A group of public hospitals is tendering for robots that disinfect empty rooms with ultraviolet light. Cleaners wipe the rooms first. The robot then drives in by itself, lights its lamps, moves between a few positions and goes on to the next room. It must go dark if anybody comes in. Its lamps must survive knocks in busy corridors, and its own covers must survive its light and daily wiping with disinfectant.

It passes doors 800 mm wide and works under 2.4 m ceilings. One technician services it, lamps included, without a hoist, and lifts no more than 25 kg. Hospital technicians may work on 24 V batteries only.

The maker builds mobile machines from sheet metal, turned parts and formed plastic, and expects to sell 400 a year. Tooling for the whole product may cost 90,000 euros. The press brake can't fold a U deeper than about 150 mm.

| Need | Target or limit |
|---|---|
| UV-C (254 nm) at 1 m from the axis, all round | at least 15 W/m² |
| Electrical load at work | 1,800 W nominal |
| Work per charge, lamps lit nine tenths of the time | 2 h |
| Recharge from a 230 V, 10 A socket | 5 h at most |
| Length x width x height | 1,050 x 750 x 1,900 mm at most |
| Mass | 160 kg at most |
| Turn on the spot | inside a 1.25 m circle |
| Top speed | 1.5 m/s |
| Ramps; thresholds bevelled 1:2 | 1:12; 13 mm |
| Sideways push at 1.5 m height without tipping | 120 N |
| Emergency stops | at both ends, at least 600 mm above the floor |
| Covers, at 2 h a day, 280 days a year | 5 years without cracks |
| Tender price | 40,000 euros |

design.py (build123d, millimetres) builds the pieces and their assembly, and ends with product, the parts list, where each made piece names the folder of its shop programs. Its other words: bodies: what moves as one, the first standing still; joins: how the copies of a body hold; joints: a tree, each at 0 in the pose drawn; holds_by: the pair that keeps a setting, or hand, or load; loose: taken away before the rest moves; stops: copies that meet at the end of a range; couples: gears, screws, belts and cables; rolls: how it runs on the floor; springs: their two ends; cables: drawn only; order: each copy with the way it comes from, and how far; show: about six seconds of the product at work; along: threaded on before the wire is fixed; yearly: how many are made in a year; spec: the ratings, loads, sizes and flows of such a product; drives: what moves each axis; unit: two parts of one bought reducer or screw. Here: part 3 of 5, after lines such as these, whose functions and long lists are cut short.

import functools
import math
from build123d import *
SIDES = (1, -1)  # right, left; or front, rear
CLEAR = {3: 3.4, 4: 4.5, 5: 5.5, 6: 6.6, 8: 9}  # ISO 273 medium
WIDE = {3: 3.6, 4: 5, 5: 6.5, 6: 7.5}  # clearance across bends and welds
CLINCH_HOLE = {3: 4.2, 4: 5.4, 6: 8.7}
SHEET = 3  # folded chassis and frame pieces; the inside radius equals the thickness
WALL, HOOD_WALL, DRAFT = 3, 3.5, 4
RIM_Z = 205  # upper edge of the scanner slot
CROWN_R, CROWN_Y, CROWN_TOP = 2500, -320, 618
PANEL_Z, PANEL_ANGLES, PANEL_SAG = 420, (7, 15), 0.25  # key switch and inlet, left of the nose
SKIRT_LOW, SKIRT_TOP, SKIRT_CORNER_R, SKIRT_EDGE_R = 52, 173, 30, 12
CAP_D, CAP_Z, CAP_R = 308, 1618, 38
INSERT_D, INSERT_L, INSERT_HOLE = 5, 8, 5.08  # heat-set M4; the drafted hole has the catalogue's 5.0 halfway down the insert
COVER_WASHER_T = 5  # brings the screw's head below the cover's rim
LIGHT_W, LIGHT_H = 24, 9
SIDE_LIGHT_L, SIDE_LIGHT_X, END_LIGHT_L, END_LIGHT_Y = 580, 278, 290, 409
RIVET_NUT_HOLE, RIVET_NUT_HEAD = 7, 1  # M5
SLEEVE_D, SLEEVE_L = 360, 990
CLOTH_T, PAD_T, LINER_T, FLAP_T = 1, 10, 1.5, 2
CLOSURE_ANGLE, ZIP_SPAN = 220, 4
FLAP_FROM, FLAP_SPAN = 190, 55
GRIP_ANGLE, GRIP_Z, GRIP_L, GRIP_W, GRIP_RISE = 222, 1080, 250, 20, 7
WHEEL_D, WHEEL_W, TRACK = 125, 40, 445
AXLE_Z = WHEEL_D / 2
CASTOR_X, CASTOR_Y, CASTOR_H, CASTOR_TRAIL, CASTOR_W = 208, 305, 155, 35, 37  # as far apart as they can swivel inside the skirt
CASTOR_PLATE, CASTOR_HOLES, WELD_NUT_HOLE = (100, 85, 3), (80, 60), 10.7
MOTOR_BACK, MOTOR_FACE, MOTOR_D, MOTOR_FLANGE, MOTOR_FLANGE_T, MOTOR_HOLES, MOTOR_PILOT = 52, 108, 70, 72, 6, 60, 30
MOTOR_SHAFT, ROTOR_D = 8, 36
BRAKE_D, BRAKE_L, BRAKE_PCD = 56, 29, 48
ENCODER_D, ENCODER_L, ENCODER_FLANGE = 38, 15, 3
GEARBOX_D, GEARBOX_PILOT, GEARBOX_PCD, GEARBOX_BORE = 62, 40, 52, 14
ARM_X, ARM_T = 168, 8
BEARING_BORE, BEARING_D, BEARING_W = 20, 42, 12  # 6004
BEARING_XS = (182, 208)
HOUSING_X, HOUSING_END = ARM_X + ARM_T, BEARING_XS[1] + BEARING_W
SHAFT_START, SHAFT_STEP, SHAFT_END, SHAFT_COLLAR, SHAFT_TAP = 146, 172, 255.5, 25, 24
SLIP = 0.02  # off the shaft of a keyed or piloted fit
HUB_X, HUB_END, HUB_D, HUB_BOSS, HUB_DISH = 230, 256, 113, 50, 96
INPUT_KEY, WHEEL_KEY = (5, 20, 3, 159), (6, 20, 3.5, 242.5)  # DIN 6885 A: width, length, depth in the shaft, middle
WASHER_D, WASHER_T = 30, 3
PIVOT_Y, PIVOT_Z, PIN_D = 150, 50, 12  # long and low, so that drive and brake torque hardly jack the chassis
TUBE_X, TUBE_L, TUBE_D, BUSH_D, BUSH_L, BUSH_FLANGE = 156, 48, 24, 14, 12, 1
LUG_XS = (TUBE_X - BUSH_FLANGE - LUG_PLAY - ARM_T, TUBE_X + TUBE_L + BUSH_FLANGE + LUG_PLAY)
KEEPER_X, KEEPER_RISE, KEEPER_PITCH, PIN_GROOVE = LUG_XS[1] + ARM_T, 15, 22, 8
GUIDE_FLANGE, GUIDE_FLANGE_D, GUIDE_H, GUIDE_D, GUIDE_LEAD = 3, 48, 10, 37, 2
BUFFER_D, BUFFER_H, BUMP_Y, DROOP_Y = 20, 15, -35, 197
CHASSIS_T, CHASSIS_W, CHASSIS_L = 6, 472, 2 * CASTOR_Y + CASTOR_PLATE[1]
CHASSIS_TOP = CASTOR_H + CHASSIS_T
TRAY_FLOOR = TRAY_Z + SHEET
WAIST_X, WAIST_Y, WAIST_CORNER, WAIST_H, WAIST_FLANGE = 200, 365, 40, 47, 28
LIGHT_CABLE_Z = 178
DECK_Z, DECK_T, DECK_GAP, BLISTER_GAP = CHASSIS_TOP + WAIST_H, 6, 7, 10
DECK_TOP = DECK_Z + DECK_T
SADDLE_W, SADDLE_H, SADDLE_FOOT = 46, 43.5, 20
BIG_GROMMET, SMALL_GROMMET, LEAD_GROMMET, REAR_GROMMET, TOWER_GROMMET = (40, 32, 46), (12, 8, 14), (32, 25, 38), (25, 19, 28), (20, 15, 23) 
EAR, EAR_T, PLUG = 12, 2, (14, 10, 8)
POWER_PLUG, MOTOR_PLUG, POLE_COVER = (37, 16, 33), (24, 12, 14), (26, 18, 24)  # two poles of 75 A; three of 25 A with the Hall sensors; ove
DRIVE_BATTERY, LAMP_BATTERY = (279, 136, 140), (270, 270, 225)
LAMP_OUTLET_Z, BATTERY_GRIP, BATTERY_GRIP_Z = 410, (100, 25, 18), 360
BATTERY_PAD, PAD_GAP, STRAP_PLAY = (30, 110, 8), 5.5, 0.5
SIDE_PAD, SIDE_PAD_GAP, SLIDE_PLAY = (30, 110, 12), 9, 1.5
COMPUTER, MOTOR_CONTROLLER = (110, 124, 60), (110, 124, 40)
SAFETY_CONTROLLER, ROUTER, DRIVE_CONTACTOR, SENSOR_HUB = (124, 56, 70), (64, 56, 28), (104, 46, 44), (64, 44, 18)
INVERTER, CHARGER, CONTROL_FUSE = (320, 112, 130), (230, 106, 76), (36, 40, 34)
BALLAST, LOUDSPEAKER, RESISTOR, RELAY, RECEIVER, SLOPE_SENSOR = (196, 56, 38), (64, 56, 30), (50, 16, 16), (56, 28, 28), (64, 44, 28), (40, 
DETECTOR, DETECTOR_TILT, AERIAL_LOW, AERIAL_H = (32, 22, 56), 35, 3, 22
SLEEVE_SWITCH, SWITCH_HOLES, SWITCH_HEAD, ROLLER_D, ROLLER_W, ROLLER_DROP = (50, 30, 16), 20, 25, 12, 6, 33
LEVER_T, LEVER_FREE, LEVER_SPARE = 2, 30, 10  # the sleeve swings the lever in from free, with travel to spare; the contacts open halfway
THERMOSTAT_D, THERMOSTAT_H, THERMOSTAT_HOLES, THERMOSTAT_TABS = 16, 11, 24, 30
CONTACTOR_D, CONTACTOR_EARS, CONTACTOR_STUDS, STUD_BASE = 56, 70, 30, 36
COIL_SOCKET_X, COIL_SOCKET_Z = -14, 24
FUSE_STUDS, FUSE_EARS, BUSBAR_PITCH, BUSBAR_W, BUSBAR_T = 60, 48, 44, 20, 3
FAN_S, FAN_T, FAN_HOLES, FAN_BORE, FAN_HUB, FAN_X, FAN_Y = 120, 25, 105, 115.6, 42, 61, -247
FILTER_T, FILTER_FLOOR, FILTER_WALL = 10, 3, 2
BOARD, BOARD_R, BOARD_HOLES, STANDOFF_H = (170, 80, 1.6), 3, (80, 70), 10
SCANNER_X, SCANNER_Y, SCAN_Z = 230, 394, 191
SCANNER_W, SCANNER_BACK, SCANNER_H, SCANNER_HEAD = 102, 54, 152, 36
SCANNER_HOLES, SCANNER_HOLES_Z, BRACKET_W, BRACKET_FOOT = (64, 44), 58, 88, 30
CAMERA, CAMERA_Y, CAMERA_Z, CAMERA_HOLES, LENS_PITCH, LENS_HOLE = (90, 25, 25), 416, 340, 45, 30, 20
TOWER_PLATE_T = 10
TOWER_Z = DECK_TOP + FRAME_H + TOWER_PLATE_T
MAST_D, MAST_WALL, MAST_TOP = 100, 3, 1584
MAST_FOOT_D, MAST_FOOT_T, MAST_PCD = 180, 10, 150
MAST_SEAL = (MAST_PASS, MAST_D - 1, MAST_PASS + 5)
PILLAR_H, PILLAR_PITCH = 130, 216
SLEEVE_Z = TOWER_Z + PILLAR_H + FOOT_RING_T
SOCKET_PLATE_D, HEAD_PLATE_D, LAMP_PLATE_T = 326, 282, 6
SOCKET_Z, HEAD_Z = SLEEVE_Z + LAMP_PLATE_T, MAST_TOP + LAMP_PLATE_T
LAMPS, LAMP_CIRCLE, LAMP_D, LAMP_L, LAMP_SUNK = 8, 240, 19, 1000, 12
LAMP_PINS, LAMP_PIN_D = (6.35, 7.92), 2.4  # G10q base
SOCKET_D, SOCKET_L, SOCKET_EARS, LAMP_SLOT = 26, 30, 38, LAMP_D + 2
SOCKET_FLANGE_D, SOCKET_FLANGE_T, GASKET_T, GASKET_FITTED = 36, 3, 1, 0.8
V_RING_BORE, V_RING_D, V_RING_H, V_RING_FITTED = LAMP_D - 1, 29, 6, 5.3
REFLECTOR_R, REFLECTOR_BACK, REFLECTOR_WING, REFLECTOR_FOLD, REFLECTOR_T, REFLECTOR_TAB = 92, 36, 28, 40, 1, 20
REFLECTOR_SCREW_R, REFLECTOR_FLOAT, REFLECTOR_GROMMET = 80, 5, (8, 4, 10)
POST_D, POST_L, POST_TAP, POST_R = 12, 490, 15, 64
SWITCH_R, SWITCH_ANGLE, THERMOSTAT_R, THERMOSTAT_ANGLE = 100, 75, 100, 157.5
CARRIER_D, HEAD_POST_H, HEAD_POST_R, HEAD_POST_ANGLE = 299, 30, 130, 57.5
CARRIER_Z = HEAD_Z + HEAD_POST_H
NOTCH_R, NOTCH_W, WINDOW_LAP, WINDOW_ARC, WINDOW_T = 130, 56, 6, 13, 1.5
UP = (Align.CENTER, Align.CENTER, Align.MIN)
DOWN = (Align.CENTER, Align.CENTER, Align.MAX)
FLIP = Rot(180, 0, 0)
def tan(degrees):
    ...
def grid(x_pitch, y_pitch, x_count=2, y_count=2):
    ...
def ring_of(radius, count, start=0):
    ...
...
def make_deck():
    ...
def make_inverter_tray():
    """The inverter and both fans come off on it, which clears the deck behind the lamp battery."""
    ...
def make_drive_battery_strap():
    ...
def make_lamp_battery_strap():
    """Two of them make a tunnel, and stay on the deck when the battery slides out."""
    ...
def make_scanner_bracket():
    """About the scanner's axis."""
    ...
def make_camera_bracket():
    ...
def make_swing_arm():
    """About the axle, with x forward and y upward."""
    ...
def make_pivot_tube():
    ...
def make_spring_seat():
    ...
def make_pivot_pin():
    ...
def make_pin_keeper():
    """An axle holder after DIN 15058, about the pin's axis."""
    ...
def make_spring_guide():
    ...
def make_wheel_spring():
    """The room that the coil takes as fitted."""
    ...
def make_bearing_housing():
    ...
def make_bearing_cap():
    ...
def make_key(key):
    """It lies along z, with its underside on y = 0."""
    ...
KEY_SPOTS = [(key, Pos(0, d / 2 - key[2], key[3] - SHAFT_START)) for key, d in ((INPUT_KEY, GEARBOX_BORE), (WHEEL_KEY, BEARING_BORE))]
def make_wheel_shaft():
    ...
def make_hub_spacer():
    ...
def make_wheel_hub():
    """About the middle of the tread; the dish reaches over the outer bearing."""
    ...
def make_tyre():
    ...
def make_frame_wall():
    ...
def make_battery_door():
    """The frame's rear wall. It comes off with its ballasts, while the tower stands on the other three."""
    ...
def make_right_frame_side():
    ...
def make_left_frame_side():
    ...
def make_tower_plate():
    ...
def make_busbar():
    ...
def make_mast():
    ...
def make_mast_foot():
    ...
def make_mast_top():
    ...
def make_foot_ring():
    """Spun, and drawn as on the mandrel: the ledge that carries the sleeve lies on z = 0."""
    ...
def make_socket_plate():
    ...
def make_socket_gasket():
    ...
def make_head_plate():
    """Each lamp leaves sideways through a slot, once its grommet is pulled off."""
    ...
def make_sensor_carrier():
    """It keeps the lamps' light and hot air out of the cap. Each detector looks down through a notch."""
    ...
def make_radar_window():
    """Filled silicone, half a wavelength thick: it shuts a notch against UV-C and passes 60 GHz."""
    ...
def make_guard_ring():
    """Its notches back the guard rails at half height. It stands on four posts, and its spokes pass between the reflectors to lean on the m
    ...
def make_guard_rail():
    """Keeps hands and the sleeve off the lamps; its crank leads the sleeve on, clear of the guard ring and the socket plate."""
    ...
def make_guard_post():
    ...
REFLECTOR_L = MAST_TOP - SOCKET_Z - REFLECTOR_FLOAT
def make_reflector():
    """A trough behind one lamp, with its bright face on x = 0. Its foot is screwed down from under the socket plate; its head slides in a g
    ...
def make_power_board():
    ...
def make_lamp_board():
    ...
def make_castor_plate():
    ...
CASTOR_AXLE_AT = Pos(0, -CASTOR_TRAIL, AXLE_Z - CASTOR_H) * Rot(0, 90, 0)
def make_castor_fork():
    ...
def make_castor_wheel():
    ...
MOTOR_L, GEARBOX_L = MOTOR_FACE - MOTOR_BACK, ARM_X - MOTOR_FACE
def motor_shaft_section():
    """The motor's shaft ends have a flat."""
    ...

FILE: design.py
def make_motor_stator():
    """The motor's flange face lies on z = 0."""
    with BuildPart() as motor:
        add(turned((0, -MOTOR_L), (MOTOR_D / 2, -MOTOR_L, 2), (MOTOR_D / 2, 0), (MOTOR_PILOT / 2, 0), (MOTOR_PILOT / 2, 2, 0.5), (0, 2)))
        with BuildSketch():
            RectangleRounded(MOTOR_FLANGE, MOTOR_FLANGE, 6)
            add(holes((grid(MOTOR_HOLES, MOTOR_HOLES), CLEAR[4])), mode=Mode.SUBTRACT)
        extrude(amount=-MOTOR_FLANGE_T)
        with Locations((0, MOTOR_D / 2 + 6, -MOTOR_L + 18)):  # gland for the phases and Hall sensors
            Box(18, 16, 20)
        with Locations((0, 0, -MOTOR_L / 2)):
            Cylinder(ROTOR_D / 2 + 0.5, MOTOR_L - 19.6, mode=Mode.SUBTRACT)
        Hole(MOTOR_SHAFT / 2 + 1.02)
        with Locations(*raised(BRAKE_HOLES, -MOTOR_L)):
            Hole(3 / 2, 9)
    return motor.part


def make_motor_rotor():
    with BuildPart() as rotor:
        with BuildSketch(Plane.XY.offset(16)):
            add(motor_shaft_section())
        extrude(amount=-16 - MOTOR_L - BRAKE_L - ENCODER_L + 3)
        with Locations((0, 0, -MOTOR_L / 2)):
            Cylinder(MOTOR_SHAFT / 2 + 1, MOTOR_L)
            Cylinder(ROTOR_D / 2, MOTOR_L - 20)
    return rotor.part


def make_gearbox_case():
    """Its input face lies on z = 0."""
    with BuildPart() as case:
        with BuildSketch():
            RectangleRounded(MOTOR_FLANGE, MOTOR_FLANGE, 6)
            add(holes((grid(MOTOR_HOLES, MOTOR_HOLES), 4), ([Pos()], MOTOR_PILOT)), mode=Mode.SUBTRACT)
        extrude(amount=10)
        add(turned((MOTOR_PILOT / 2, 3), (GEARBOX_D / 2, 3), (GEARBOX_D / 2, GEARBOX_L, 1), (GEARBOX_PILOT / 2 - SLIP, GEARBOX_L), (GEARBOX_PILOT / 2 - SLIP, GEARBOX_L + 3, 0.5),
                   (14.02, GEARBOX_L + 3), (14.02, 36.2), (25, 36.2), (25, 12), (8.02, 12), (8.02, 3)))
        with Locations(*raised(HOUSING_HOLES, GEARBOX_L)):
            Hole(5 / 2, 13)
    return case.part


def make_gearbox_sun():
    with BuildPart() as sun:
        add(turned((0, 3), (8, 3), (8, 12.2), (11, 12.2), (11, 22), (0, 22)))
        extrude(motor_shaft_section(), amount=17, mode=Mode.SUBTRACT)
    return sun.part


def make_gearbox_carrier():
    """The hollow, keyed output."""
    floor = SHAFT_START - MOTOR_FACE - 1
    with BuildPart() as carrier:
        add(turned((0, 22.2), (24, 22.2), (24, 36), (14, 36), (14, GEARBOX_L + 3), (GEARBOX_BORE / 2, GEARBOX_L + 3, 0.5), (GEARBOX_BORE / 2, floor), (0, floor)))
        with Locations((0, 0, floor)):
            Box(INPUT_KEY[0], GEARBOX_BORE / 2 + 2.3, GEARBOX_L, align=(Align.CENTER, Align.MIN, Align.MIN), mode=Mode.SUBTRACT)
    return carrier.part


def make_brake_body():
    """It hangs on the motor's back face, z = 0."""
    with BuildPart() as body:
        add(turned((7.05, -BRAKE_L), (BRAKE_D / 2, -BRAKE_L, 0.6), (BRAKE_D / 2, -8), (BRAKE_D / 2 - 0.5, -8), (BRAKE_D / 2 - 0.5, -5.2), (7.05, -5.2)))
        with Locations(*BRAKE_HOLES):
            Cylinder(2.75, 6, align=DOWN)
            Hole(1.6)
        with Locations((0, BRAKE_D / 2, -BRAKE_L / 2)):
            Box(8, 8, 8)
    return body.part


def make_brake_disc():
    with BuildPart() as rotor:
        add(turned((0, -10), (7, -10), (7, -5.1), (20, -5.1), (20, -0.1), (0, -0.1)))
        extrude(motor_shaft_section(), amount=-BRAKE_L, mode=Mode.SUBTRACT)
    return rotor.part


def make_encoder_body():
    with BuildPart() as body:
        add(turned((0, -ENCODER_L), (ENCODER_D / 2, -ENCODER_L, 1), (ENCODER_D / 2, -ENCODER_FLANGE), (BRAKE_D / 2, -ENCODER_FLANGE), (BRAKE_D / 2, 0), (6.05, 0),
                   (6.05, -6.8), (16, -6.8), (16, -8.2), (6.05, -8.2), (6.05, -13), (0, -13)))
        with Locations(*BRAKE_HOLES):
            Hole(1.6)
        with Locations((0, ENCODER_D / 2 + 2, -9)):
            Box(12, 8, 8)
    return body.part


def make_encoder_disc():
    with BuildPart() as wheel:
        add(turned((0, -11), (6, -11), (6, -8), (15, -8), (15, -7), (6, -7), (6, -1), (0, -1)))
        extrude(motor_shaft_section(), amount=-ENCODER_L, mode=Mode.SUBTRACT)
    return wheel.part


def make_unit(size, plugs=None, fins=0):
    """A cased unit on a base plate with two ears, with its sockets and cooling fins on the lid."""
    length, width, height = size
    with BuildPart() as unit:
        Box(length, width, height, align=UP)
        fillet(unit.edges().filter_by(Axis.X).group_by(Axis.Z)[-1], 3)
        with BuildSketch():
            RectangleRounded(length + 2 * EAR, width, 3)
            add(holes((ear_holes(size), WIDE[4])), mode=Mode.SUBTRACT)
        extrude(amount=EAR_T)
        if fins:
            with Locations(*raised(grid(0, 10, 1, fins), height)):
                Box(length, 6, 10, align=DOWN, mode=Mode.SUBTRACT)
        for name, (x, y) in (plugs or {}).items():
            with Locations((x, y, height)):
                Box(*BIG_PLUGS.get(name, PLUG), align=UP)
    return unit.part


def make_radio(size, plugs, aerials):
    with BuildPart() as radio:
        add(make_unit(size, plugs))
        with Locations(*each([Pos(22, 0, size[2])], grid(0, 36, 1, aerials))):
            Cone(5, 3, 100, align=UP)
    return radio.part


def make_loudspeaker():
    """Its cone faces down, over slots in the deck."""
    with BuildPart() as speaker:
        add(make_unit(LOUDSPEAKER, LOUDSPEAKER_PLUGS))
        Cone(23, 8, 7, align=UP, mode=Mode.SUBTRACT)
    return speaker.part


# Sockets as place and size: controls, drives and charger on the drive battery; lamps (two poles of 120 A), charger and data on the lamp battery; contacts and CAN under the junction box
BATTERY_OUTLETS = [(Pos(x, -DRIVE_BATTERY[1] / 2, LIGHT_CABLE_Z - TRAY_FLOOR) * Rot(90, 0, 0), plug) for x, plug in ((-44, PLUG), (0, POWER_PLUG), (44, PLUG))]
LAMP_OUTLETS = [(Pos(x, -LAMP_BATTERY[1] / 2, LAMP_OUTLET_Z - DECK_TOP) * Rot(90, 0, 0), (*face, 18)) for x, face in ((33, (47, 21)), (-15, POWER_PLUG[:2]), (-47, PLUG[:2]))]
HUB_OUTLETS = [(Pos(side * 6, 0) * FLIP * Rot(0, 0, 90), PLUG) for side in SIDES]


def with_sockets(case, sockets):
    with BuildPart() as unit:
        add(case)
        for place, plug in sockets:
            with Locations(place):
                Box(*plug, align=UP)
    return unit.part


def make_junction_box():
    return with_sockets(make_unit(SENSOR_HUB, HUB_PLUGS), HUB_OUTLETS)


BALLAST_MAINS, BALLAST_STATUS = -40, 20


def make_ballast():
    with BuildPart() as ballast:
        add(make_unit(BALLAST))
        with Locations((BALLAST_MAINS, 0, BALLAST[2]), (BALLAST_STATUS, 0, BALLAST[2])):  # each is looped through a socket of its own
            Box(PLUG[0], 24, 12, align=UP)
        with Locations((BALLAST[0] / 2, 16, 26)):  # lamp lead
            Box(2 * PLUG[2], PLUG[0], PLUG[1])
    return ballast.part


def make_dock_pad():
    with BuildPart() as pad:
        Box(30, DOCK[1] - 6, 6, align=UP)
        chamfer(pad.edges().filter_by(Axis.X).group_by(Axis.Z)[-1], 4)
    return pad.part


def battery_case(size):
    with BuildPart() as case:
        Box(*size, align=UP)
        fillet(case.edges(), 5)
    return case.part


def make_drive_battery():
    return with_sockets(battery_case(DRIVE_BATTERY), BATTERY_OUTLETS)


def make_lamp_battery():
    with BuildPart() as battery:
        add(with_sockets(battery_case(LAMP_BATTERY), LAMP_OUTLETS))
        with Locations(*each(HALF_TURNS, [Pos(0, -LAMP_BATTERY[1] / 2, BATTERY_GRIP_Z - DECK_TOP) * Rot(90, 0, 0)])):  # grips
            Box(*BATTERY_GRIP, align=DOWN, mode=Mode.SUBTRACT)
    return battery.part


def make_lamp_contactor():
    with BuildPart() as contactor:
        add(turned((0, 0), (CONTACTOR_D / 2, 0), (CONTACTOR_D / 2, STUD_BASE, 2), (0, STUD_BASE)))
        with BuildSketch():
            SlotCenterToCenter(CONTACTOR_EARS, 14, rotation=90)
            add(holes((grid(0, CONTACTOR_EARS, 1, 2), WIDE[4])), mode=Mode.SUBTRACT)
        extrude(amount=EAR_T)
        with Locations(*raised(grid(CONTACTOR_STUDS, 0, 2, 1), STUD_BASE)):
            Cylinder(8 / 2, 15, align=UP)
        with Locations((COIL_SOCKET_X, CONTACTOR_D / 2 - 2, COIL_SOCKET_Z)):
            Box(10, 12, 10)
    return contactor.part


def make_fuse_holder():
    with BuildPart() as holder:
        Box(FUSE_STUDS + 24, 30, STUD_BASE, align=UP)
        fillet(holder.edges().filter_by(Axis.Z), 5)
        with BuildSketch():
            SlotCenterToCenter(FUSE_EARS, 14, rotation=90)
            add(holes((grid(0, FUSE_EARS, 1, 2), WIDE[4])), mode=Mode.SUBTRACT)
        extrude(amount=EAR_T)
        with Locations((0, 0, STUD_BASE)):
            Box(28, 20, 9, align=UP)  # the fuse link
            with Locations(*grid(FUSE_STUDS, 0, 2, 1)):
                Cylinder(8 / 2, 15, align=UP)
    return holder.part


POWER_LUG, PRECHARGE_LUG, EARTH_LUG = (8, BUSBAR_T, 36, 12), (8, 1, 24, 5), (5, 1, 18, 5)  # stud, palm, reach, barrel


def make_cable_lug(stud, palm, reach, barrel):
    with BuildPart() as lug:
        with BuildSketch():
            with Locations((reach / 6, 0)):
                SlotCenterToCenter(reach / 3, 2 * stud)
            Circle(stud / 2 + 0.2, mode=Mode.SUBTRACT)
        extrude(amount=palm)
        with Locations(Pos(reach, 0, barrel / 2 + 0.5) * Rot(0, 90, 0)):
            Cylinder(barrel / 2, 0.6 * reach, align=DOWN)
    return lug.part


def make_fan_frame():
    """The outlet face lies on z = 0."""
    with BuildPart() as frame:
        with BuildSketch(Plane.XY, Plane.XY.offset(FAN_T - 4)):
            RectangleRounded(FAN_S, FAN_S, 6)
        extrude(amount=4)
        Cylinder(FAN_S / 2 - 0.2, FAN_T, align=UP)
        Cylinder(FAN_BORE / 2, FAN_T, align=UP, mode=Mode.SUBTRACT)
        with BuildSketch():
            Circle(FAN_HUB / 2)
            Rectangle(FAN_BORE + 2, 4.4)
            Rectangle(4.4, FAN_BORE + 2)
        extrude(amount=3.4)
        Cylinder(4, 16, align=UP)
        with Locations(*grid(FAN_HOLES, FAN_HOLES)):
            Cylinder(4.5, FAN_T, align=UP)
            Hole(CLEAR[4] / 2)
    return frame.part


def make_fan_rotor():
    with BuildPart() as rotor:
        add(turned((4.05, 3.6), (FAN_HUB / 2, 3.6), (FAN_HUB / 2, FAN_T - 1, 1.5), (0, FAN_T - 1), (0, 16), (4.05, 16)))
        with Locations(*each(ring_of(FAN_HUB / 2 - 5, 7), [Pos(0, 0, FAN_T / 2 + 1.5) * Rot(35, 0, 0)])):
            Box(39, 28, 1.4, align=(Align.MIN, Align.CENTER, Align.CENTER))
    return rotor.part


def filter_grille():
    with BuildSketch() as grille:
        RectangleRounded(FAN_S, FAN_S, 6)
        with GridLocations(10, 48, 9, 2):
            Rectangle(8, 46, mode=Mode.SUBTRACT)
    return grille.sketch


def make_fan_filter():
    """A tray for the mat; its floor is the fan's finger guard."""
    with BuildPart() as cassette:
        with BuildSketch():
            RectangleRounded(FAN_S, FAN_S, 6)
            offset(amount=-FILTER_WALL, mode=Mode.SUBTRACT)
        extrude(amount=FILTER_T)
        extrude(filter_grille(), amount=FILTER_FLOOR)
        extrude(holes((grid(FAN_HOLES, FAN_HOLES), CLEAR[4])), amount=FILTER_FLOOR, mode=Mode.SUBTRACT)
    return cassette.part


def make_filter_lid():
    """It clips into the tray, and comes off without tools."""
    with BuildPart() as lid:
        extrude(filter_grille(), amount=FILTER_WALL)
        with BuildSketch():
            RectangleRounded(FAN_S - 2 * FILTER_WALL, FAN_S - 2 * FILTER_WALL, 6 - FILTER_WALL)
            offset(amount=-FILTER_WALL, mode=Mode.SUBTRACT)
        extrude(amount=-FILTER_WALL)
    return lid.part


SCANNER_LOW = SCAN_Z - SCANNER_HEAD - DECK_TOP
SCANNER_PLUG = (-42, 0, SCANNER_LOW + SCANNER_H)


def make_scanner():
    """It hangs head down and faces +x; z = 0 is the deck's top."""
    with BuildPart() as scanner:
        with BuildSketch(Plane.XY.offset(2)):
            Circle(SCANNER_W / 2)
            Rectangle(SCANNER_BACK, SCANNER_W, align=(Align.MAX, Align.CENTER))
        extrude(amount=SCANNER_LOW + SCANNER_H - 2)
        chamfer(scanner.edges().group_by(Axis.Z)[-1], 3)
        with Locations(SCANNER_PLUG):
            Box(PLUG[0], 30, PLUG[2], align=UP)
        with Locations(*each([SCANNER_BACK_FACE], grid(*SCANNER_HOLES))):
            Hole(5 / 2, 10)
    return scanner.part


def make_scanner_window():
    return turned((0, SCANNER_LOW), (34, SCANNER_LOW, 3), (47, 2), (0, 2))


def make_camera():
    with BuildPart() as camera:
        with BuildSketch():
            SlotOverall(*CAMERA[:2])
        extrude(amount=CAMERA[2])
        with Locations(*raised(grid(LENS_PITCH, 0, 3, 1), CAMERA[2])):
            Cylinder(LENS_HOLE / 2, 5, align=UP)
        with Locations(*grid(CAMERA_HOLES, 0, 2, 1)):
            Hole(3 / 2, 4)
    return camera.part


def make_light_bar(length):
    with BuildPart() as bar:
        with BuildSketch():
            RectangleRounded(length, LIGHT_W, 8)
        extrude(amount=LIGHT_H)
        fillet(bar.edges().group_by(Axis.Z)[-1], 4)
    return bar.part


STOP_TRAVEL, STOP_COLLAR, PANEL_THREAD, CONTACTS_DEEP = 5, 11, 13, 47


def make_panel_bezel():
    """The fixed part of a 22 mm operator; the panel's face is z = 0."""
    return turned((0, -PANEL_THREAD), (11, -PANEL_THREAD), (11, 0), (14.75, 0), (14.75, STOP_COLLAR, 1), (9.1, STOP_COLLAR), (9.1, STOP_COLLAR - 2), (10.5, STOP_COLLAR - 2),
                  (10.5, STOP_COLLAR - 4 - STOP_TRAVEL), (0, STOP_COLLAR - 4 - STOP_TRAVEL))


def make_stop_head():
    with BuildPart() as head:
        add(turned((0, STOP_COLLAR - 4), (10.4, STOP_COLLAR - 4), (10.4, STOP_COLLAR - 2), (9, STOP_COLLAR - 2), (9, 18), (20, 18, 1), (20, 32), (0, 32)))
        fillet(head.edges().group_by(Axis.Z)[-1], 9)
    return head.part


def make_panel_nut():
    with BuildPart() as nut:
        add(sleeve(29, 22, 6, -6))
        with PolarLocations(29 / 2, 6):
            Hole(1.4)
    return nut.part


def make_contact_block():
    with BuildPart() as block:
        with Locations((0, 0, -PANEL_THREAD)):
            Box(29, 29, 6, align=DOWN)
            with GridLocations(10, 0, 2, 1):
                Box(9.7, 34, CONTACTS_DEEP - PANEL_THREAD, align=DOWN)
    return block.part

def make_key_switch():
    with BuildPart() as switch:
        add(turned((0, -PANEL_THREAD), (11, -PANEL_THREAD), (11, 0), (14.75, 0), (14.75, 9, 1), (9.5, 9), (9.5, 14, 1), (0, 14)))
        with Locations((0, 0, 14)):
            Box(2, 9, 16, mode=Mode.SUBTRACT)  # keyway
    return switch.part


def make_mains_inlet():
    with BuildPart() as inlet:
        add(turned((0, -24), (9, -24), (9, -PANEL_THREAD), (11, -PANEL_THREAD), (11, 0), (14.5, 0), (14.5, 3), (12, 3), (12, 14, 1), (9, 14), (9, 2), (0, 2)))
        with Locations(*raised(ring_of(4.5, 3), 2)):
            Cylinder(1.2, 9, align=UP)
    return inlet.part


def make_lamp():
    """A quartz tube with its four-pin base downward."""
    with BuildPart() as lamp:
        add(turned((0, 0), (LAMP_D / 2, 0, 1), (LAMP_D / 2, LAMP_L, 2), (0, LAMP_L)))
        with Locations(*grid(*LAMP_PINS)):
            Cylinder(LAMP_PIN_D / 2, 7, align=DOWN)
    return lamp.part


def make_lamp_socket():
    with BuildPart() as socket:
        with BuildSketch():
            Circle(SOCKET_FLANGE_D / 2)
            SlotCenterToCenter(SOCKET_EARS, 10, rotation=90)
            add(holes((grid(0, SOCKET_EARS, 1, 2), WIDE[3])), mode=Mode.SUBTRACT)
        extrude(amount=SOCKET_FLANGE_T)
        Cylinder(SOCKET_D / 2, SOCKET_L, align=DOWN)
        with Locations((0, 0, SOCKET_FLANGE_T)):
            CounterSinkHole(LAMP_D / 2 + 0.2, LAMP_D / 2 + 2.5, LAMP_SUNK + SOCKET_FLANGE_T, 60)
        with Locations(*grid(*LAMP_PINS)):
            Hole(LAMP_PIN_D / 2, LAMP_SUNK + 8)
    return socket.part


def make_v_ring():
    """It grips the lamp, and its lip presses on the socket round the mouth."""
    bore, lip = V_RING_BORE / 2, V_RING_D / 2
    return turned((bore, 2), (lip - 1, 0), (lip, 0), (bore + 2, 2.5), (bore + 4, 2.5), (bore + 4, V_RING_H), (bore, V_RING_H))


DETECTOR_SOCKET = Pos(0, -DETECTOR[1] / 2, DETECTOR[2] - 12) * Rot(90, 0, 0)


def make_person_detector():
    """A radar that looks along +y and down, through the cap and past the head plate's edge, to the floor beside the base."""
    length, width, _ = DETECTOR
    top = AERIAL_LOW + AERIAL_H
    with BuildPart() as detector:
        add(with_sockets(make_unit(DETECTOR), [(DETECTOR_SOCKET, PLUG)]))
        with BuildSketch(Plane.YZ):  # the aerial
            Polygon((width / 2, AERIAL_LOW), (width / 2 + AERIAL_H * tan(DETECTOR_TILT), top), (width / 2, top), align=None)
        extrude(amount=length / 2 - 3, both=True)
    return detector.part


SWITCH_SOCKETS = [(Pos(-SLEEVE_SWITCH[0] / 2, side * 8, SLEEVE_SWITCH[2] / 2) * Rot(0, -90, 0), PLUG) for side in SIDES]
LEVER_X = SLEEVE_SWITCH[0] / 2 + SWITCH_HEAD - SLEEVE_SWITCH[2] / 2
LEVER_SPOT = Plane((LEVER_X, ROLLER_W / 2 + LEVER_T, SLEEVE_SWITCH[2] / 2), (1, 0, 0), (0, 1, 0)).location  # z into the switch's head, y downward
SWITCH_LEVERS = each(SLEEVE_SWITCHES, [LEVER_SPOT])


def lever_shaft(play=0, back=0, on=0):
    """A shaft with a stop cam; with play and a swing each way, its pocket."""
    with BuildPart() as shaft:
        Cylinder(3 + play, 8 + play, align=UP)
        with Locations(Rot(0, 0, -back)):
            Cylinder(6 + play, 8 + play, 60 + back + on, align=None)
    return shaft.part


def make_sleeve_switch():
    length, width, height = SLEEVE_SWITCH
    with BuildPart() as switch:
        Box(length, width, height, align=UP)
        with Locations((length / 2, width / 2)):
            Box(SWITCH_HEAD, (width - ROLLER_W) / 2 - LEVER_T, height, align=(Align.MIN, Align.MAX, Align.MIN))
        add(LEVER_SPOT * lever_shaft(0.05, LEVER_FREE, LEVER_SPARE), mode=Mode.SUBTRACT)
        with Locations(*SWITCH_PATTERN):
            Hole(CLEAR[4] / 2)
    return with_sockets(switch.part, SWITCH_SOCKETS)


def make_switch_lever():
    """It hangs over the head plate's edge, and the sleeve's liner pushes its roller in against the switch's own spring."""
    roller = Vector(SLEEVE_LINER[0] - LINER_T - SWITCH_R - LEVER_X - ROLLER_D / 2, ROLLER_DROP)
    with BuildPart() as lever:
        add(lever_shaft())
        with BuildSketch():
            SlotCenterPoint(roller / 2, roller, 7)
        extrude(amount=-LEVER_T)
        with Locations((roller.X, roller.Y, -LEVER_T)):
            Cylinder(ROLLER_D / 2, ROLLER_W, align=DOWN)
    return lever.part


def make_thermostat():
    with BuildPart() as thermostat:
        with BuildSketch():
            SlotCenterToCenter(THERMOSTAT_HOLES, 8)
            add(holes((grid(THERMOSTAT_HOLES, 0, 2, 1), CLEAR[3])), mode=Mode.SUBTRACT)
        extrude(amount=1)
        Cylinder(THERMOSTAT_D / 2, THERMOSTAT_H, align=UP)
        with Locations(*each(HALF_TURNS, [Pos(0, THERMOSTAT_TABS / 2, THERMOSTAT_H)])):  # 6.3 mm tabs
            Box(6.3, 13, 0.8, align=(Align.CENTER, Align.MAX, Align.CENTER))
    return thermostat.part


def make_grommet(hole, bore, outside, panel):
    """The panel reaches from z = 0 downward."""
    with BuildPart() as grommet:
        with Locations((0, 0, 1), (0, 0, -panel - 1)):
            Cylinder(outside / 2, 2)
        fillet(grommet.edges(), 0.8)
        Cylinder(hole / 2, panel, align=DOWN)
        Hole(bore / 2)
        fillet(grommet.edges().filter_by(GeomType.CIRCLE).group_by(SortBy.RADIUS)[1], 0.4)
    return grommet.part


def make_cable_saddle():
    """A latching loop on an adhesive foot; the cables run along y."""
    with BuildPart() as saddle:
        with BuildSketch(Plane.XZ):
            with Locations((0, SADDLE_H / 2)):
                RectangleRounded(SADDLE_W, SADDLE_H, 3)
                RectangleRounded(SADDLE_W - 3, SADDLE_H - 3, 1.5, mode=Mode.SUBTRACT)
        extrude(amount=3, both=True)
        Box(SADDLE_W, SADDLE_FOOT, 2, align=UP)
    return saddle.part


def make_battery_pad(size):
    with BuildPart() as pad:
        Box(*size, align=DOWN)
    return pad.part


def make_buffer():
    return turned((0, -BUFFER_H), (BUFFER_D / 2, -BUFFER_H, 2), (BUFFER_D / 2, 0), (3, 0), (3, 8), (0, 8))


def make_pivot_bush():
    return turned((PIN_D / 2, -BUSH_L + BUSH_FLANGE), (BUSH_D / 2, -BUSH_L + BUSH_FLANGE), (BUSH_D / 2, 0), (10, 0), (10, BUSH_FLANGE), (PIN_D / 2, BUSH_FLANGE))


# ---------------------------------------------------------------- Fasteners

def make_cap_screw(d, length):
    head, key = {3: (5.5, 2.5), 4: (7, 3), 5: (8.5, 4), 6: (10, 5), 8: (13, 6)}[d]  # ISO 4762
    with BuildPart() as screw:
        Cylinder(head / 2, d, align=UP)
        Cylinder(d / 2, length, align=DOWN)
        with BuildSketch(Plane.XY.offset(d)):
            RegularPolygon(key / 2, 6, major_radius=False)
        extrude(amount=-0.55 * d, mode=Mode.SUBTRACT)
    return screw.part


def make_button_screw(d, length):
    head, height, key = 1.9 * d, 0.55 * d, {3: 2, 4: 2.5, 5: 3}[d]  # ISO 7380
    with BuildPart() as screw:
        add(turned((0, -length), (d / 2, -length), (d / 2, 0), (head / 2, 0), (head / 2, 0.25 * height), (0.25 * head, height), (0, height)))
        with BuildSketch(Plane.XY.offset(height)):
            RegularPolygon(key / 2, 6, major_radius=False)
        extrude(amount=-0.6 * height, mode=Mode.SUBTRACT)
    return screw.part


def make_hexagon_screw(d, length):
    flats, height = {4: (7, 2.8), 8: (13, 5.3)}[d]  # ISO 4017
    with BuildPart() as screw:
        with BuildSketch():
            RegularPolygon(flats / 2, 6, major_radius=False)
        extrude(amount=height)
        Cylinder(d / 2, length, align=DOWN)
    return screw.part


def make_nut(d, flats, height, pilot=0):
    with BuildPart() as nut:
        with BuildSketch():
            RegularPolygon(flats / 2, 6, major_radius=False)
        extrude(amount=height)
        if pilot:
            Cylinder(pilot / 2, 0.9, align=DOWN)
        Hole(d / 2)
    return nut.part


def make_rivet_nut():
    """As set in the skirt's ledge, which reaches from z = 0 downward."""
    body = RIVET_NUT_HOLE / 2
    return turned((2.8, RIVET_NUT_HEAD), (2.8, -4.3), (2.5, -4.3), (2.5, -9.8), (body, -9.8, 0.4), (body, -WALL - 1.3), (4.7, -WALL - 1.3), (4.7, -WALL), (body, -WALL),
                  (body, 0), (5, 0), (5, RIVET_NUT_HEAD))


def make_lock_nut():
    with BuildPart() as nut:  # ISO 7040 M8
        with BuildSketch():
            RegularPolygon(13 / 2, 6, major_radius=False)
        extrude(amount=6.8)
        Cylinder(5.8, 9.2, align=UP)
        Hole(8 / 2)
    return nut.part


def make_clinch_nut(d):
    body, height = {4: (7.9, 2), 6: (11, 4)}[d]
    return turned((d / 2, -0.9), (CLINCH_HOLE[d] / 2, -0.9), (CLINCH_HOLE[d] / 2, 0), (body / 2, 0), (body / 2, height), (d / 2, height))


def make_hexagon_standoff(d, height, flats, stud, depth):
    with BuildPart() as standoff:
        with BuildSketch():
            RegularPolygon(flats / 2, 6, major_radius=False)
        extrude(amount=height)
        Cylinder(d / 2, stud, align=DOWN)
        with Locations((0, 0, height)):
            Hole(d / 2, depth)
    return standoff.part


# ---------------------------------------------------------------- Assembly

MOTORS, BRAKES, ENCODERS, WHEELS = on_axle(MOTOR_FACE), on_axle(MOTOR_BACK), on_axle(MOTOR_BACK - BRAKE_L), on_axle(TRACK / 2)
BEARINGS = each(on_axle(0), [Pos(0, 0, x) for x in BEARING_XS])
PIVOT_TUBES, KEEPERS = on_axle(TUBE_X, PIVOT_Y, PIVOT_Z), on_axle(KEEPER_X, PIVOT_Y, PIVOT_Z)
KEEPER_SCREWS = each(KEEPERS, KEEPER_HOLES, SHEET)
SWITCHGEAR_FIXINGS = each([RIGHT_SIDE_AT], SWITCHGEAR_HOLES)
STUD_NUTS = [stud * Pos(0, 0, BUSBAR_T + PRECHARGE_LUG[1] * (k in PRECHARGE_STUDS)) for k, stud in enumerate(STUDS)]
ON_SOCKET_PLATE, ON_HEAD_PLATE = [Pos(0, 0, SOCKET_Z)], [Pos(0, 0, HEAD_Z)]
LAMP_SOCKETS = each(ON_SOCKET_PLATE, LAMP_RING, GASKET_FITTED)
SLEEVE_AT = Pos(0, 0, SLEEVE_Z) * Rot(0, 0, CLOSURE_ANGLE + ZIP_SPAN / 2)
GRIP_AT = Rot(0, 0, GRIP_ANGLE) * Pos(SLEEVE_D / 2 + FLAP_T, 0, GRIP_Z) * Rot(0, 90, 0)

if __name__ == "__main__":
    def copied(piece, places):
        return [place * piece for place in places]

    m3x8, m4x8, m5x10, m5x12 = make_button_screw(3, 8), make_button_screw(4, 8), make_button_screw(5, 10), make_button_screw(5, 12)
    m4x16, m6x16, m6x20, m8x20 = make_cap_screw(4, 16), make_cap_screw(6, 16), make_cap_screw(6, 20), make_cap_screw(8, 20)
    assembly = Compound(children=[
        Pos(0, 0, CASTOR_H) * make_chassis_plate(),  # Chassis plate-1
        *copied(make_nut(8, 14, 6.5, pilot=10.4), CASTOR_NUTS),  # Weld nut
        *copied(make_pivot_lug(), LUGS),  # Pivot lug
        *copied(make_waist_side(), each(HALF_TURNS, [Pos(WAIST_X, 0, CHASSIS_TOP)])),  # Waist side
        *copied(make_waist_end(), raised(ring_of(WAIST_Y, 2, 90), CHASSIS_TOP)),  # Waist end
        *copied(make_clinch_nut(6), each(DECK_SCREWS, [FLIP], DECK_T + SHEET)),  # Deck clinch nut
        *copied(make_cable_saddle(), CHASSIS_SADDLES + FRAME_SADDLES),  # Cable saddle
        *copied(make_grommet(*BIG_GROMMET, CHASSIS_T), CHASSIS_GROMMETS),  # Chassis grommet
        *copied(make_grommet(*SMALL_GROMMET, SHEET), LIGHT_GROMMETS),  # Waist grommet
        *copied(make_castor_plate(), CASTORS),  # Castor plate
        *copied(make_castor_fork(), CASTORS),  # Castor fork
        *copied(make_castor_wheel(), each(CASTORS, [CASTOR_AXLE_AT])),  # Castor wheel
        *copied(make_hexagon_screw(8, 16), each(CASTOR_NUTS, [FLIP], CHASSIS_T + CASTOR_PLATE[2])),  # Castor bolt, thread lock

        *copied(make_swing_arm(), plate_on_axle(ARM_X, ARM_T, 0, AXLE_Z)),  # Swing arm
        *copied(make_pivot_tube(), PIVOT_TUBES),  # Pivot tube
        *copied(make_spring_seat(), SEATS),  # Spring seat
        *copied(make_pivot_bush(), each(PIVOT_TUBES, [FLIP, Pos(0, 0, TUBE_L)])),  # Pivot bush
        *copied(make_pivot_pin(), on_axle(LUG_XS[0], PIVOT_Y, PIVOT_Z)),  # Pivot pin
        *copied(make_pin_keeper(), KEEPERS),  # Pin keeper
        *copied(m5x10, KEEPER_SCREWS),  # Keeper screw, thread lock
        *copied(make_spring_guide(), SEATS + TOP_GUIDES),  # Spring guide
        *copied(m6x16, raised(SEATS + TOP_GUIDES, GUIDE_H)),  # Guide screw, thread lock
        *copied(make_wheel_spring(), raised(SEATS, GUIDE_FLANGE)),  # Wheel spring
        *copied(make_buffer(), BUFFERS),  # Rubber buffer
        *copied(make_bearing_housing(), on_axle(HOUSING_X)),  # Bearing housing
        *copied(sleeve(27, BEARING_BORE, BEARING_W), BEARINGS),  # Bearing inner ring
        *copied(sleeve(BEARING_D, 27.1, BEARING_W), BEARINGS),  # Bearing outer ring
        *copied(make_bearing_cap(), on_axle(HOUSING_END)),  # Bearing cap
        *copied(make_cap_screw(5, 65), each(on_axle(HOUSING_END + SHEET), HOUSING_HOLES)),  # Housing screw, thread lock
        *copied(make_wheel_shaft(), on_axle(SHAFT_START)),  # Wheel shaft
        *copied(make_key(INPUT_KEY), each(on_axle(SHAFT_START), [KEY_SPOTS[0][1]])),  # Gearbox key
        *copied(make_key(WHEEL_KEY), each(on_axle(SHAFT_START), [KEY_SPOTS[1][1]])),  # Wheel key
        *copied(make_hub_spacer(), on_axle(HOUSING_END)),  # Hub spacer
        *copied(make_wheel_hub(), WHEELS),  # Wheel hub
        *copied(make_tyre(), WHEELS),  # Tyre
        *copied(sleeve(WASHER_D, 8.4, WASHER_T), on_axle(HUB_END)),  # Wheel washer
        *copied(m8x20, on_axle(HUB_END + WASHER_T)),  # Wheel screw, thread lock
        *copied(make_gearbox_case(), MOTORS),  # Gearbox case
        *copied(make_gearbox_sun(), MOTORS),  # Gearbox sun
        *copied(make_gearbox_carrier(), MOTORS),  # Gearbox carrier
        *copied(make_motor_stator(), MOTORS),  # Motor stator
        *copied(make_motor_rotor(), MOTORS),  # Motor rotor
        *copied(m4x16, each(each(MOTORS, grid(MOTOR_HOLES, MOTOR_HOLES)), [FLIP], MOTOR_FLANGE_T)),  # Motor screw, thread lock
        *copied(make_brake_body(), BRAKES),  # Brake body
        *copied(make_brake_disc(), BRAKES),  # Brake disc
        *copied(make_encoder_body(), ENCODERS),  # Encoder body
        *copied(make_encoder_disc(), ENCODERS),  # Encoder disc
        *copied(make_cap_screw(3, 40), each(each(ENCODERS, BRAKE_HOLES), [FLIP], ENCODER_FLANGE)),  # Brake screw, thread lock

        BATTERY_TRAY_AT * make_battery_tray(),  # Battery tray-1
        CONTROL_TRAY_AT * make_control_tray(),  # Control tray-1
        BOARD_HATCH_AT * make_board_hatch(),  # Board hatch-1
        *copied(m5x10, BELLY_SCREWS),  # Belly screw, thread lock
        *copied(make_clinch_nut(4), each(TRAY_SCREWS, [FLIP], EAR_T + SHEET)),  # Tray clinch nut
        DRIVE_BATTERY_AT * make_drive_battery(),  # Drive battery-1
        *copied(make_drive_battery_strap(), DRIVE_STRAPS),  # Drive battery strap
        *copied(m5x10, DRIVE_STRAP_SCREWS + LAMP_STRAP_SCREWS),  # Strap screw, thread lock
        COMPUTER_AT * make_unit(COMPUTER, COMPUTER_PLUGS, 8),  # Computer-1
        MOTOR_CONTROLLER_AT * make_unit(MOTOR_CONTROLLER, MOTOR_CONTROLLER_PLUGS, 8),  # Motor controller-1
        *copied(m4x8, TRAY_SCREWS + DOCK_SCREWS),  # Base unit screw, thread lock
        DOCK_AT * make_unit(DOCK),  # Dock collector-1
        *copied(make_dock_pad(), each([DOCK_AT], grid(56, 0, 2, 1), DOCK[2])),  # Dock pad
        *copied(make_hexagon_standoff(3, STANDOFF_H, 5.5, 6, 7.5), each([POWER_BOARD_AT], BOARD_PATTERN, -STANDOFF_H)),  # Hexagon standoff
        POWER_BOARD_AT * make_power_board(),  # Power board-1
        *copied(m3x8, each([POWER_BOARD_AT, LAMP_BOARD_AT], BOARD_PATTERN, BOARD[2])),  # Board screw

        Pos(0, 0, DECK_Z) * make_deck(),  # Deck-1
        *copied(m6x16, DECK_SCREWS),  # Deck screw, thread lock
        *copied(make_grommet(*BIG_GROMMET, DECK_T), DECK_GROMMETS),  # Deck grommet
        *copied(make_grommet(*REAR_GROMMET, DECK_T), REAR_GROMMETS),  # Rear deck grommet
        *copied(make_scanner(), SCANNERS),  # Safety laser scanner
        *copied(make_scanner_window(), SCANNERS),  # Scanner window
        *copied(make_scanner_bracket(), SCANNERS),  # Scanner bracket
        *copied(m5x10, each(each(SCANNERS, [SCANNER_BACK_FACE]), grid(*SCANNER_HOLES), SHEET)),  # Scanner screw, thread lock
        Pos(0, CAMERA_Y, DECK_TOP) * make_camera_bracket(),  # Camera bracket-1
        CAMERA_AT * make_camera(),  # Depth camera-1
        *copied(make_button_screw(3, 6), each([CAMERA_AT * FLIP], grid(CAMERA_HOLES, 0, 2, 1), SHEET)),  # Camera screw
        *copied(m5x10, BRACKET_SCREWS + CAMERA_FOOT_SCREWS),  # Bracket screw, thread lock
        Pos(0, 0, DECK_TOP) * make_lamp_battery(),  # Lamp battery-1
        *copied(make_lamp_battery_strap(), LAMP_STRAPS),  # Lamp battery strap
        *copied(make_battery_pad(BATTERY_PAD), raised(DRIVE_STRAPS, DRIVE_BATTERY_PROUD + PAD_GAP)),  # Strap pad
        *copied(make_battery_pad(SIDE_PAD), SIDE_PADS),  # Side pad
        FRAME_WALL_AT * make_frame_wall(),  # Frame wall-1
        DOOR_AT * make_battery_door(),  # Battery door-1
        *copied(m5x12, each([DOOR_AT], DOOR_HOLES)),  # Battery door screw, thread lock
        RIGHT_SIDE_AT * make_right_frame_side(),  # Right frame side-1
        LEFT_SIDE_AT * make_left_frame_side(),  # Left frame side-1
        *copied(m5x10, FRAME_SCREWS),  # Frame screw, thread lock
        *copied(make_clinch_nut(6), each(TOWER_PLATE_SCREWS, [FLIP], TOWER_PLATE_T + SHEET)),  # Clinch nut M6
        *copied(make_clinch_nut(4), each(BALLAST_FIXINGS + SWITCHGEAR_FIXINGS, BEHIND_SHEET)),  # Clinch nut M4
        *copied(sleeve(CLINCH_HOLE[3], 3, STANDOFF_H), each([LAMP_BOARD_AT], BOARD_PATTERN, -STANDOFF_H)),  # Clinch standoff
        FRAME_WALL_AT * MAST_LEAD_SPOT * make_grommet(*LEAD_GROMMET, SHEET),  # Frame grommet-1
        *copied(make_ballast(), BALLASTS),  # Electronic ballast
        RIGHT_SIDE_AT * FUSE_SPOT * make_fuse_holder(),  # Main fuse-1
        *copied(make_lamp_contactor(), each([RIGHT_SIDE_AT], CONTACTOR_SPOTS)),  # Lamp contactor
        *copied(make_unit(RELAY, RELAY_PLUGS), [RIGHT_SIDE_AT * RELAY_SPOT, DRIVE_RELAY_AT]),  # Precharge relay
        *copied(make_unit(RESISTOR), [RIGHT_SIDE_AT * RESISTOR_SPOT, DRIVE_RESISTOR_AT]),  # Precharge resistor
        *copied(m4x8, raised(BALLAST_FIXINGS + SWITCHGEAR_FIXINGS, EAR_T)),  # Frame unit screw, thread lock
        *copied(make_busbar(), BUSBARS),  # Busbar
        *copied(make_cable_lug(*POWER_LUG), CABLE_LUGS),  # Ring terminal
        *copied(make_cable_lug(*PRECHARGE_LUG), PRECHARGE_LUGS),  # Precharge terminal
        *copied(make_lock_nut(), STUD_NUTS),  # Stud nut
        LAMP_BOARD_AT * make_lamp_board(),  # Lamp control board-1
        Pos(0, 0, DECK_TOP) * make_inverter_tray(),  # Inverter tray-1
        *copied(m5x12, INVERTER_TRAY_SCREWS),  # Inverter tray screw, thread lock
        INVERTER_AT * make_unit(INVERTER, INVERTER_PLUGS, 7),  # Inverter-1
        DRIVE_CONTACTOR_AT * make_unit(DRIVE_CONTACTOR, CONTACTOR_PLUGS),  # Drive contactor-1
        CHARGER_AT * make_unit(CHARGER, CHARGER_PLUGS, 6),  # Charger-1
        SAFETY_CONTROLLER_AT * make_unit(SAFETY_CONTROLLER, SAFETY_PLUGS),  # Safety controller-1
        ROUTER_AT * make_radio(ROUTER, ROUTER_PLUGS, 2),  # Wireless router-1
        RECEIVER_AT * make_radio(RECEIVER, RECEIVER_PLUGS, 1),  # Safety radio receiver-1
        SLOPE_SENSOR_AT * make_unit(SLOPE_SENSOR, SLOPE_PLUGS),  # Slope sensor-1
        LOUDSPEAKER_AT * make_loudspeaker(),  # Loudspeaker-1
        CONTROL_FUSE_AT * make_unit(CONTROL_FUSE, FUSE_PLUGS),  # Control fuse-1

        *copied(m4x8, INVERTER_SCREWS + UNIT_SCREWS),  # Deck unit screw, nylon patch
        *copied(make_cable_lug(*EARTH_LUG), EARTH_POINTS),  # Earth terminal
        *copied(m5x10, raised(EARTH_POINTS, EARTH_LUG[1])),  # Earth screw
        *copied(make_fan_filter(), FILTERS),  # Fan filter
        *copied(make_fan_frame(), FANS),  # Fan frame
        *copied(make_fan_rotor(), FANS),  # Fan rotor
        *copied(make_filter_lid(), raised(FILTERS, FILTER_T)),  # Filter lid
        *copied(make_cap_screw(4, 35), FAN_SCREWS),  # Fan screw

        Pos(0, 0, TOWER_Z - TOWER_PLATE_T) * make_tower_plate(),  # Tower plate-1
        *copied(m6x20, TOWER_PLATE_SCREWS),  # Tower plate screw, thread lock
        Pos(0, 0, TOWER_Z) * make_grommet(*TOWER_GROMMET, TOWER_PLATE_T),  # Tower grommet-1
        Pos(0, 0, TOWER_Z) * make_mast(),  # Mast-1
        Pos(0, 0, TOWER_Z) * make_mast_foot(),  # Mast foot-1
        Pos(0, 0, MAST_TOP) * make_mast_top(),  # Mast top-1
        *copied(m8x20, raised(MAST_HOLES, TOWER_Z + MAST_FOOT_T)),  # Mast screw, thread lock
        *copied(make_hexagon_standoff(6, PILLAR_H, 10, 10, 14), raised(PILLARS, TOWER_Z)),  # Pillar
        Pos(0, 0, SLEEVE_Z) * FLIP * make_foot_ring(),  # Foot ring-1
        Pos(0, 0, SLEEVE_Z) * make_socket_plate(),  # Socket plate-1
        Pos(0, 0, SOCKET_Z) * make_grommet(*MAST_SEAL, LAMP_PLATE_T),  # Mast seal-1
        Pos(0, 0, MAST_TOP) * make_head_plate(),  # Head plate-1
        *copied(m6x16, each(ON_SOCKET_PLATE, PILLARS) + each(ON_HEAD_PLATE, MAST_PLUG_HOLES)),  # Plate screw, thread lock
        *copied(make_socket_gasket(), each(ON_SOCKET_PLATE, LAMP_RING)),  # Socket gasket
        *copied(make_lamp_socket(), LAMP_SOCKETS),  # Lamp socket
        *copied(make_button_screw(3, 10), each(ON_SOCKET_PLATE, SOCKET_HOLES, GASKET_FITTED + SOCKET_FLANGE_T)),  # Socket screw
        *copied(make_guard_post(), each(ON_SOCKET_PLATE, GUARD_POSTS)),  # Guard post
        Pos(0, 0, SOCKET_Z + POST_L) * make_guard_ring(),  # Guard ring-1
        *copied(m6x16, each(raised(GUARD_POSTS, SLEEVE_Z), [FLIP]) + each(ON_SOCKET_PLATE, GUARD_POSTS, POST_L + LAMP_PLATE_T)),  # Guard screw, thread lock
        *copied(make_guard_rail(), each(ON_SOCKET_PLATE, RAIL_ENDS)),  # Guard rail
        *copied(make_cap_screw(5, 16), each(raised(RAIL_ENDS, SLEEVE_Z), [FLIP]) + each(ON_HEAD_PLATE, RAIL_ENDS)),  # Rail screw, thread lock
        *copied(make_reflector(), raised(ring_of(REFLECTOR_R, LAMPS), SOCKET_Z + REFLECTOR_L / 2)),  # Reflector
        *copied(make_grommet(*REFLECTOR_GROMMET, REFLECTOR_T), each(ON_SOCKET_PLATE, REFLECTOR_HOLES, REFLECTOR_L)),  # Reflector grommet
        *copied(make_clinch_nut(4), each(ON_SOCKET_PLATE, REFLECTOR_HOLES, REFLECTOR_T)),  # Reflector clinch nut
        *copied(m4x16, each(raised(REFLECTOR_HOLES, SLEEVE_Z), [FLIP])),  # Reflector foot screw, thread lock
        *copied(m4x16, each(ON_HEAD_PLATE, REFLECTOR_HOLES)),  # Reflector top screw, thread lock
        *copied(make_grommet(SOCKET_D, LAMP_D, SOCKET_D + 4, LAMP_PLATE_T), each(ON_HEAD_PLATE, LAMP_RING)),  # Lamp grommet
        *copied(make_lamp(), raised(LAMP_SOCKETS, -LAMP_SUNK)),  # UVC lamp
        *copied(make_v_ring(), raised(LAMP_SOCKETS, SOCKET_FLANGE_T + V_RING_FITTED - V_RING_H)),  # Socket V-ring
        Pos(0, 0, HEAD_Z) * make_grommet(*TOWER_GROMMET, LAMP_PLATE_T),  # Head grommet-1
        *copied(make_sleeve_switch(), SLEEVE_SWITCHES),  # Sleeve switch
        *copied(make_switch_lever(), SWITCH_LEVERS),  # Sleeve switch lever
        *copied(make_cap_screw(4, 25), SWITCH_SCREWS),  # Sleeve switch screw, thread lock
        THERMOSTAT_AT * make_thermostat(),  # Tower thermostat-1
        *copied(m3x8, THERMOSTAT_SCREWS),  # Thermostat screw

        Pos(0, 0, CARRIER_Z) * make_sensor_carrier(),  # Sensor carrier-1
        *copied(make_clinch_nut(4), each(HUB_SCREWS + DETECTOR_SCREWS, [FLIP], EAR_T + SHEET)),  # Carrier clinch nut M4
        *copied(make_clinch_nut(6), each(HEAD_POSTS, BEHIND_SHEET)),  # Carrier clinch nut M6
        *copied(make_hexagon_standoff(6, HEAD_POST_H, 10, 10, 14), HEAD_POSTS),  # Head standoff
        *copied(m6x16, raised(HEAD_POSTS, HEAD_POST_H + LAMP_PLATE_T)),  # Head screw, thread lock
        *copied(make_radar_window(), raised(DETECTOR_TURNS, CARRIER_Z - WINDOW_T)),  # Radar window
        *copied(make_person_detector(), DETECTORS),  # Person detector
        SENSOR_HUB_AT * make_junction_box(),  # Head junction box-1
        *copied(m4x8, HUB_SCREWS),  # Junction box screw
        *copied(m4x8, DETECTOR_SCREWS),  # Detector screw
        Pos(0, 0, CAP_Z) * make_head_cap(),  # Head cap-1
        *copied(make_cap_boss(), CAP_BOSSES),  # Cap boss
        *copied(make_button_screw(4, 10), raised(CAP_POSTS, SHEET)),  # Head cap screw

        Pos(0, 0, RIM_Z) * make_hood(),  # Hood-1
        Pos(0, 0, RIM_Z) * make_cowl(),  # Cowl-1
        SHIELD_AT * make_crown_shield(),  # Crown shield-1
        Pos(0, 0, CROWN_TOP) * make_tower_seal(),  # Tower seal-1
        *copied(make_cover_boss(), HOOD_BOSSES + COWL_BOSSES),  # Cover boss
        *copied(sleeve(INSERT_D, 4, INSERT_L, -INSERT_L), COVER_POSTS + CAP_POSTS),  # Threaded insert
        *copied(sleeve(12, 4.3, COVER_WASHER_T), raised(COVER_POSTS, DECK_T)),  # Cover washer
        *copied(make_hexagon_screw(4, 20), raised(COVER_POSTS, DECK_T + COVER_WASHER_T)),  # Cover screw
        *copied(make_stop_post(), STOP_POSTS),  # Stop post
        *copied(make_button_screw(4, 10), STOP_POST_SCREWS),  # Stop post screw, nylon patch
        *copied(make_panel_bezel(), STOPS),  # Emergency stop body
        *copied(make_stop_head(), STOPS),  # Emergency stop button
        *copied(make_panel_nut(), raised(STOPS, -WALL)),  # Emergency stop nut
        *copied(make_contact_block(), STOPS),  # Emergency stop contacts
        KEY_SWITCH_AT * make_key_switch(),  # Main switch-1
        KEY_SWITCH_AT * Pos(0, 0, -WALL - PANEL_SAG) * make_panel_nut(),  # Main switch nut-1
        KEY_SWITCH_AT * make_contact_block(),  # Main switch contacts-1
        INLET_AT * make_mains_inlet(),  # Charging inlet-1
        INLET_AT * Pos(0, 0, -WALL - PANEL_SAG) * make_panel_nut(),  # Inlet nut-1
        *copied(make_skirt(), raised(HALF_TURNS, SKIRT_LOW)),  # Skirt
        *copied(make_light_bar(SIDE_LIGHT_L), SIDE_LIGHTS),  # Side status light
        *copied(make_light_bar(END_LIGHT_L), END_LIGHTS),  # End status light
        *copied(make_rivet_nut(), each(SKIRT_FIXINGS, [FLIP], WALL)),  # Skirt rivet nut
        *copied(sleeve(10, 5.3, SKIRT_TOP - WALL - RIVET_NUT_HEAD - CHASSIS_TOP), raised(SKIRT_FIXINGS, CHASSIS_TOP - SKIRT_TOP)),  # Skirt spacer
        *copied(make_button_screw(5, 25), each(SKIRT_FIXINGS, [FLIP], SKIRT_TOP - CASTOR_H)),  # Skirt screw

        SLEEVE_AT * make_sleeve_liner(),  # Sleeve liner-1
        SLEEVE_AT * make_sleeve_pad(),  # Sleeve pad-1
        SLEEVE_AT * make_sleeve_cover(),  # Sleeve cover-1
        SLEEVE_AT * Rot(0, 0, -ZIP_SPAN) * make_sleeve_zip(),  # Sleeve zip-1
        Pos(0, 0, SLEEVE_Z) * Rot(0, 0, FLAP_FROM) * make_sleeve_flap(),  # Sleeve flap-1
        GRIP_AT * make_sleeve_grip(),  # Sleeve grip-1
    ])


# ---------------------------------------------------------------- Order of assembly

ABOVE, BELOW = (0, 0, 1), (0, 0, -1)


def named(name, count, first=1):
    return [f"{name}-{first + k}" for k in range(count)]


def share(name, count, k):
    """The copies that belong to the k-th of several like groups."""
    return named(name, count, count * (k - 1) + 1)


def facing(place):
    return tuple(round(value, 4) + 0.0 for value in place.z_axis.direction)


def against(way):
    return tuple(-value for value in way)


def put(copies, way=None, travel=30):
    return {"put": [copies] if isinstance(copies, str) else copies, **({"from": way, "travel": travel} if way else {})}
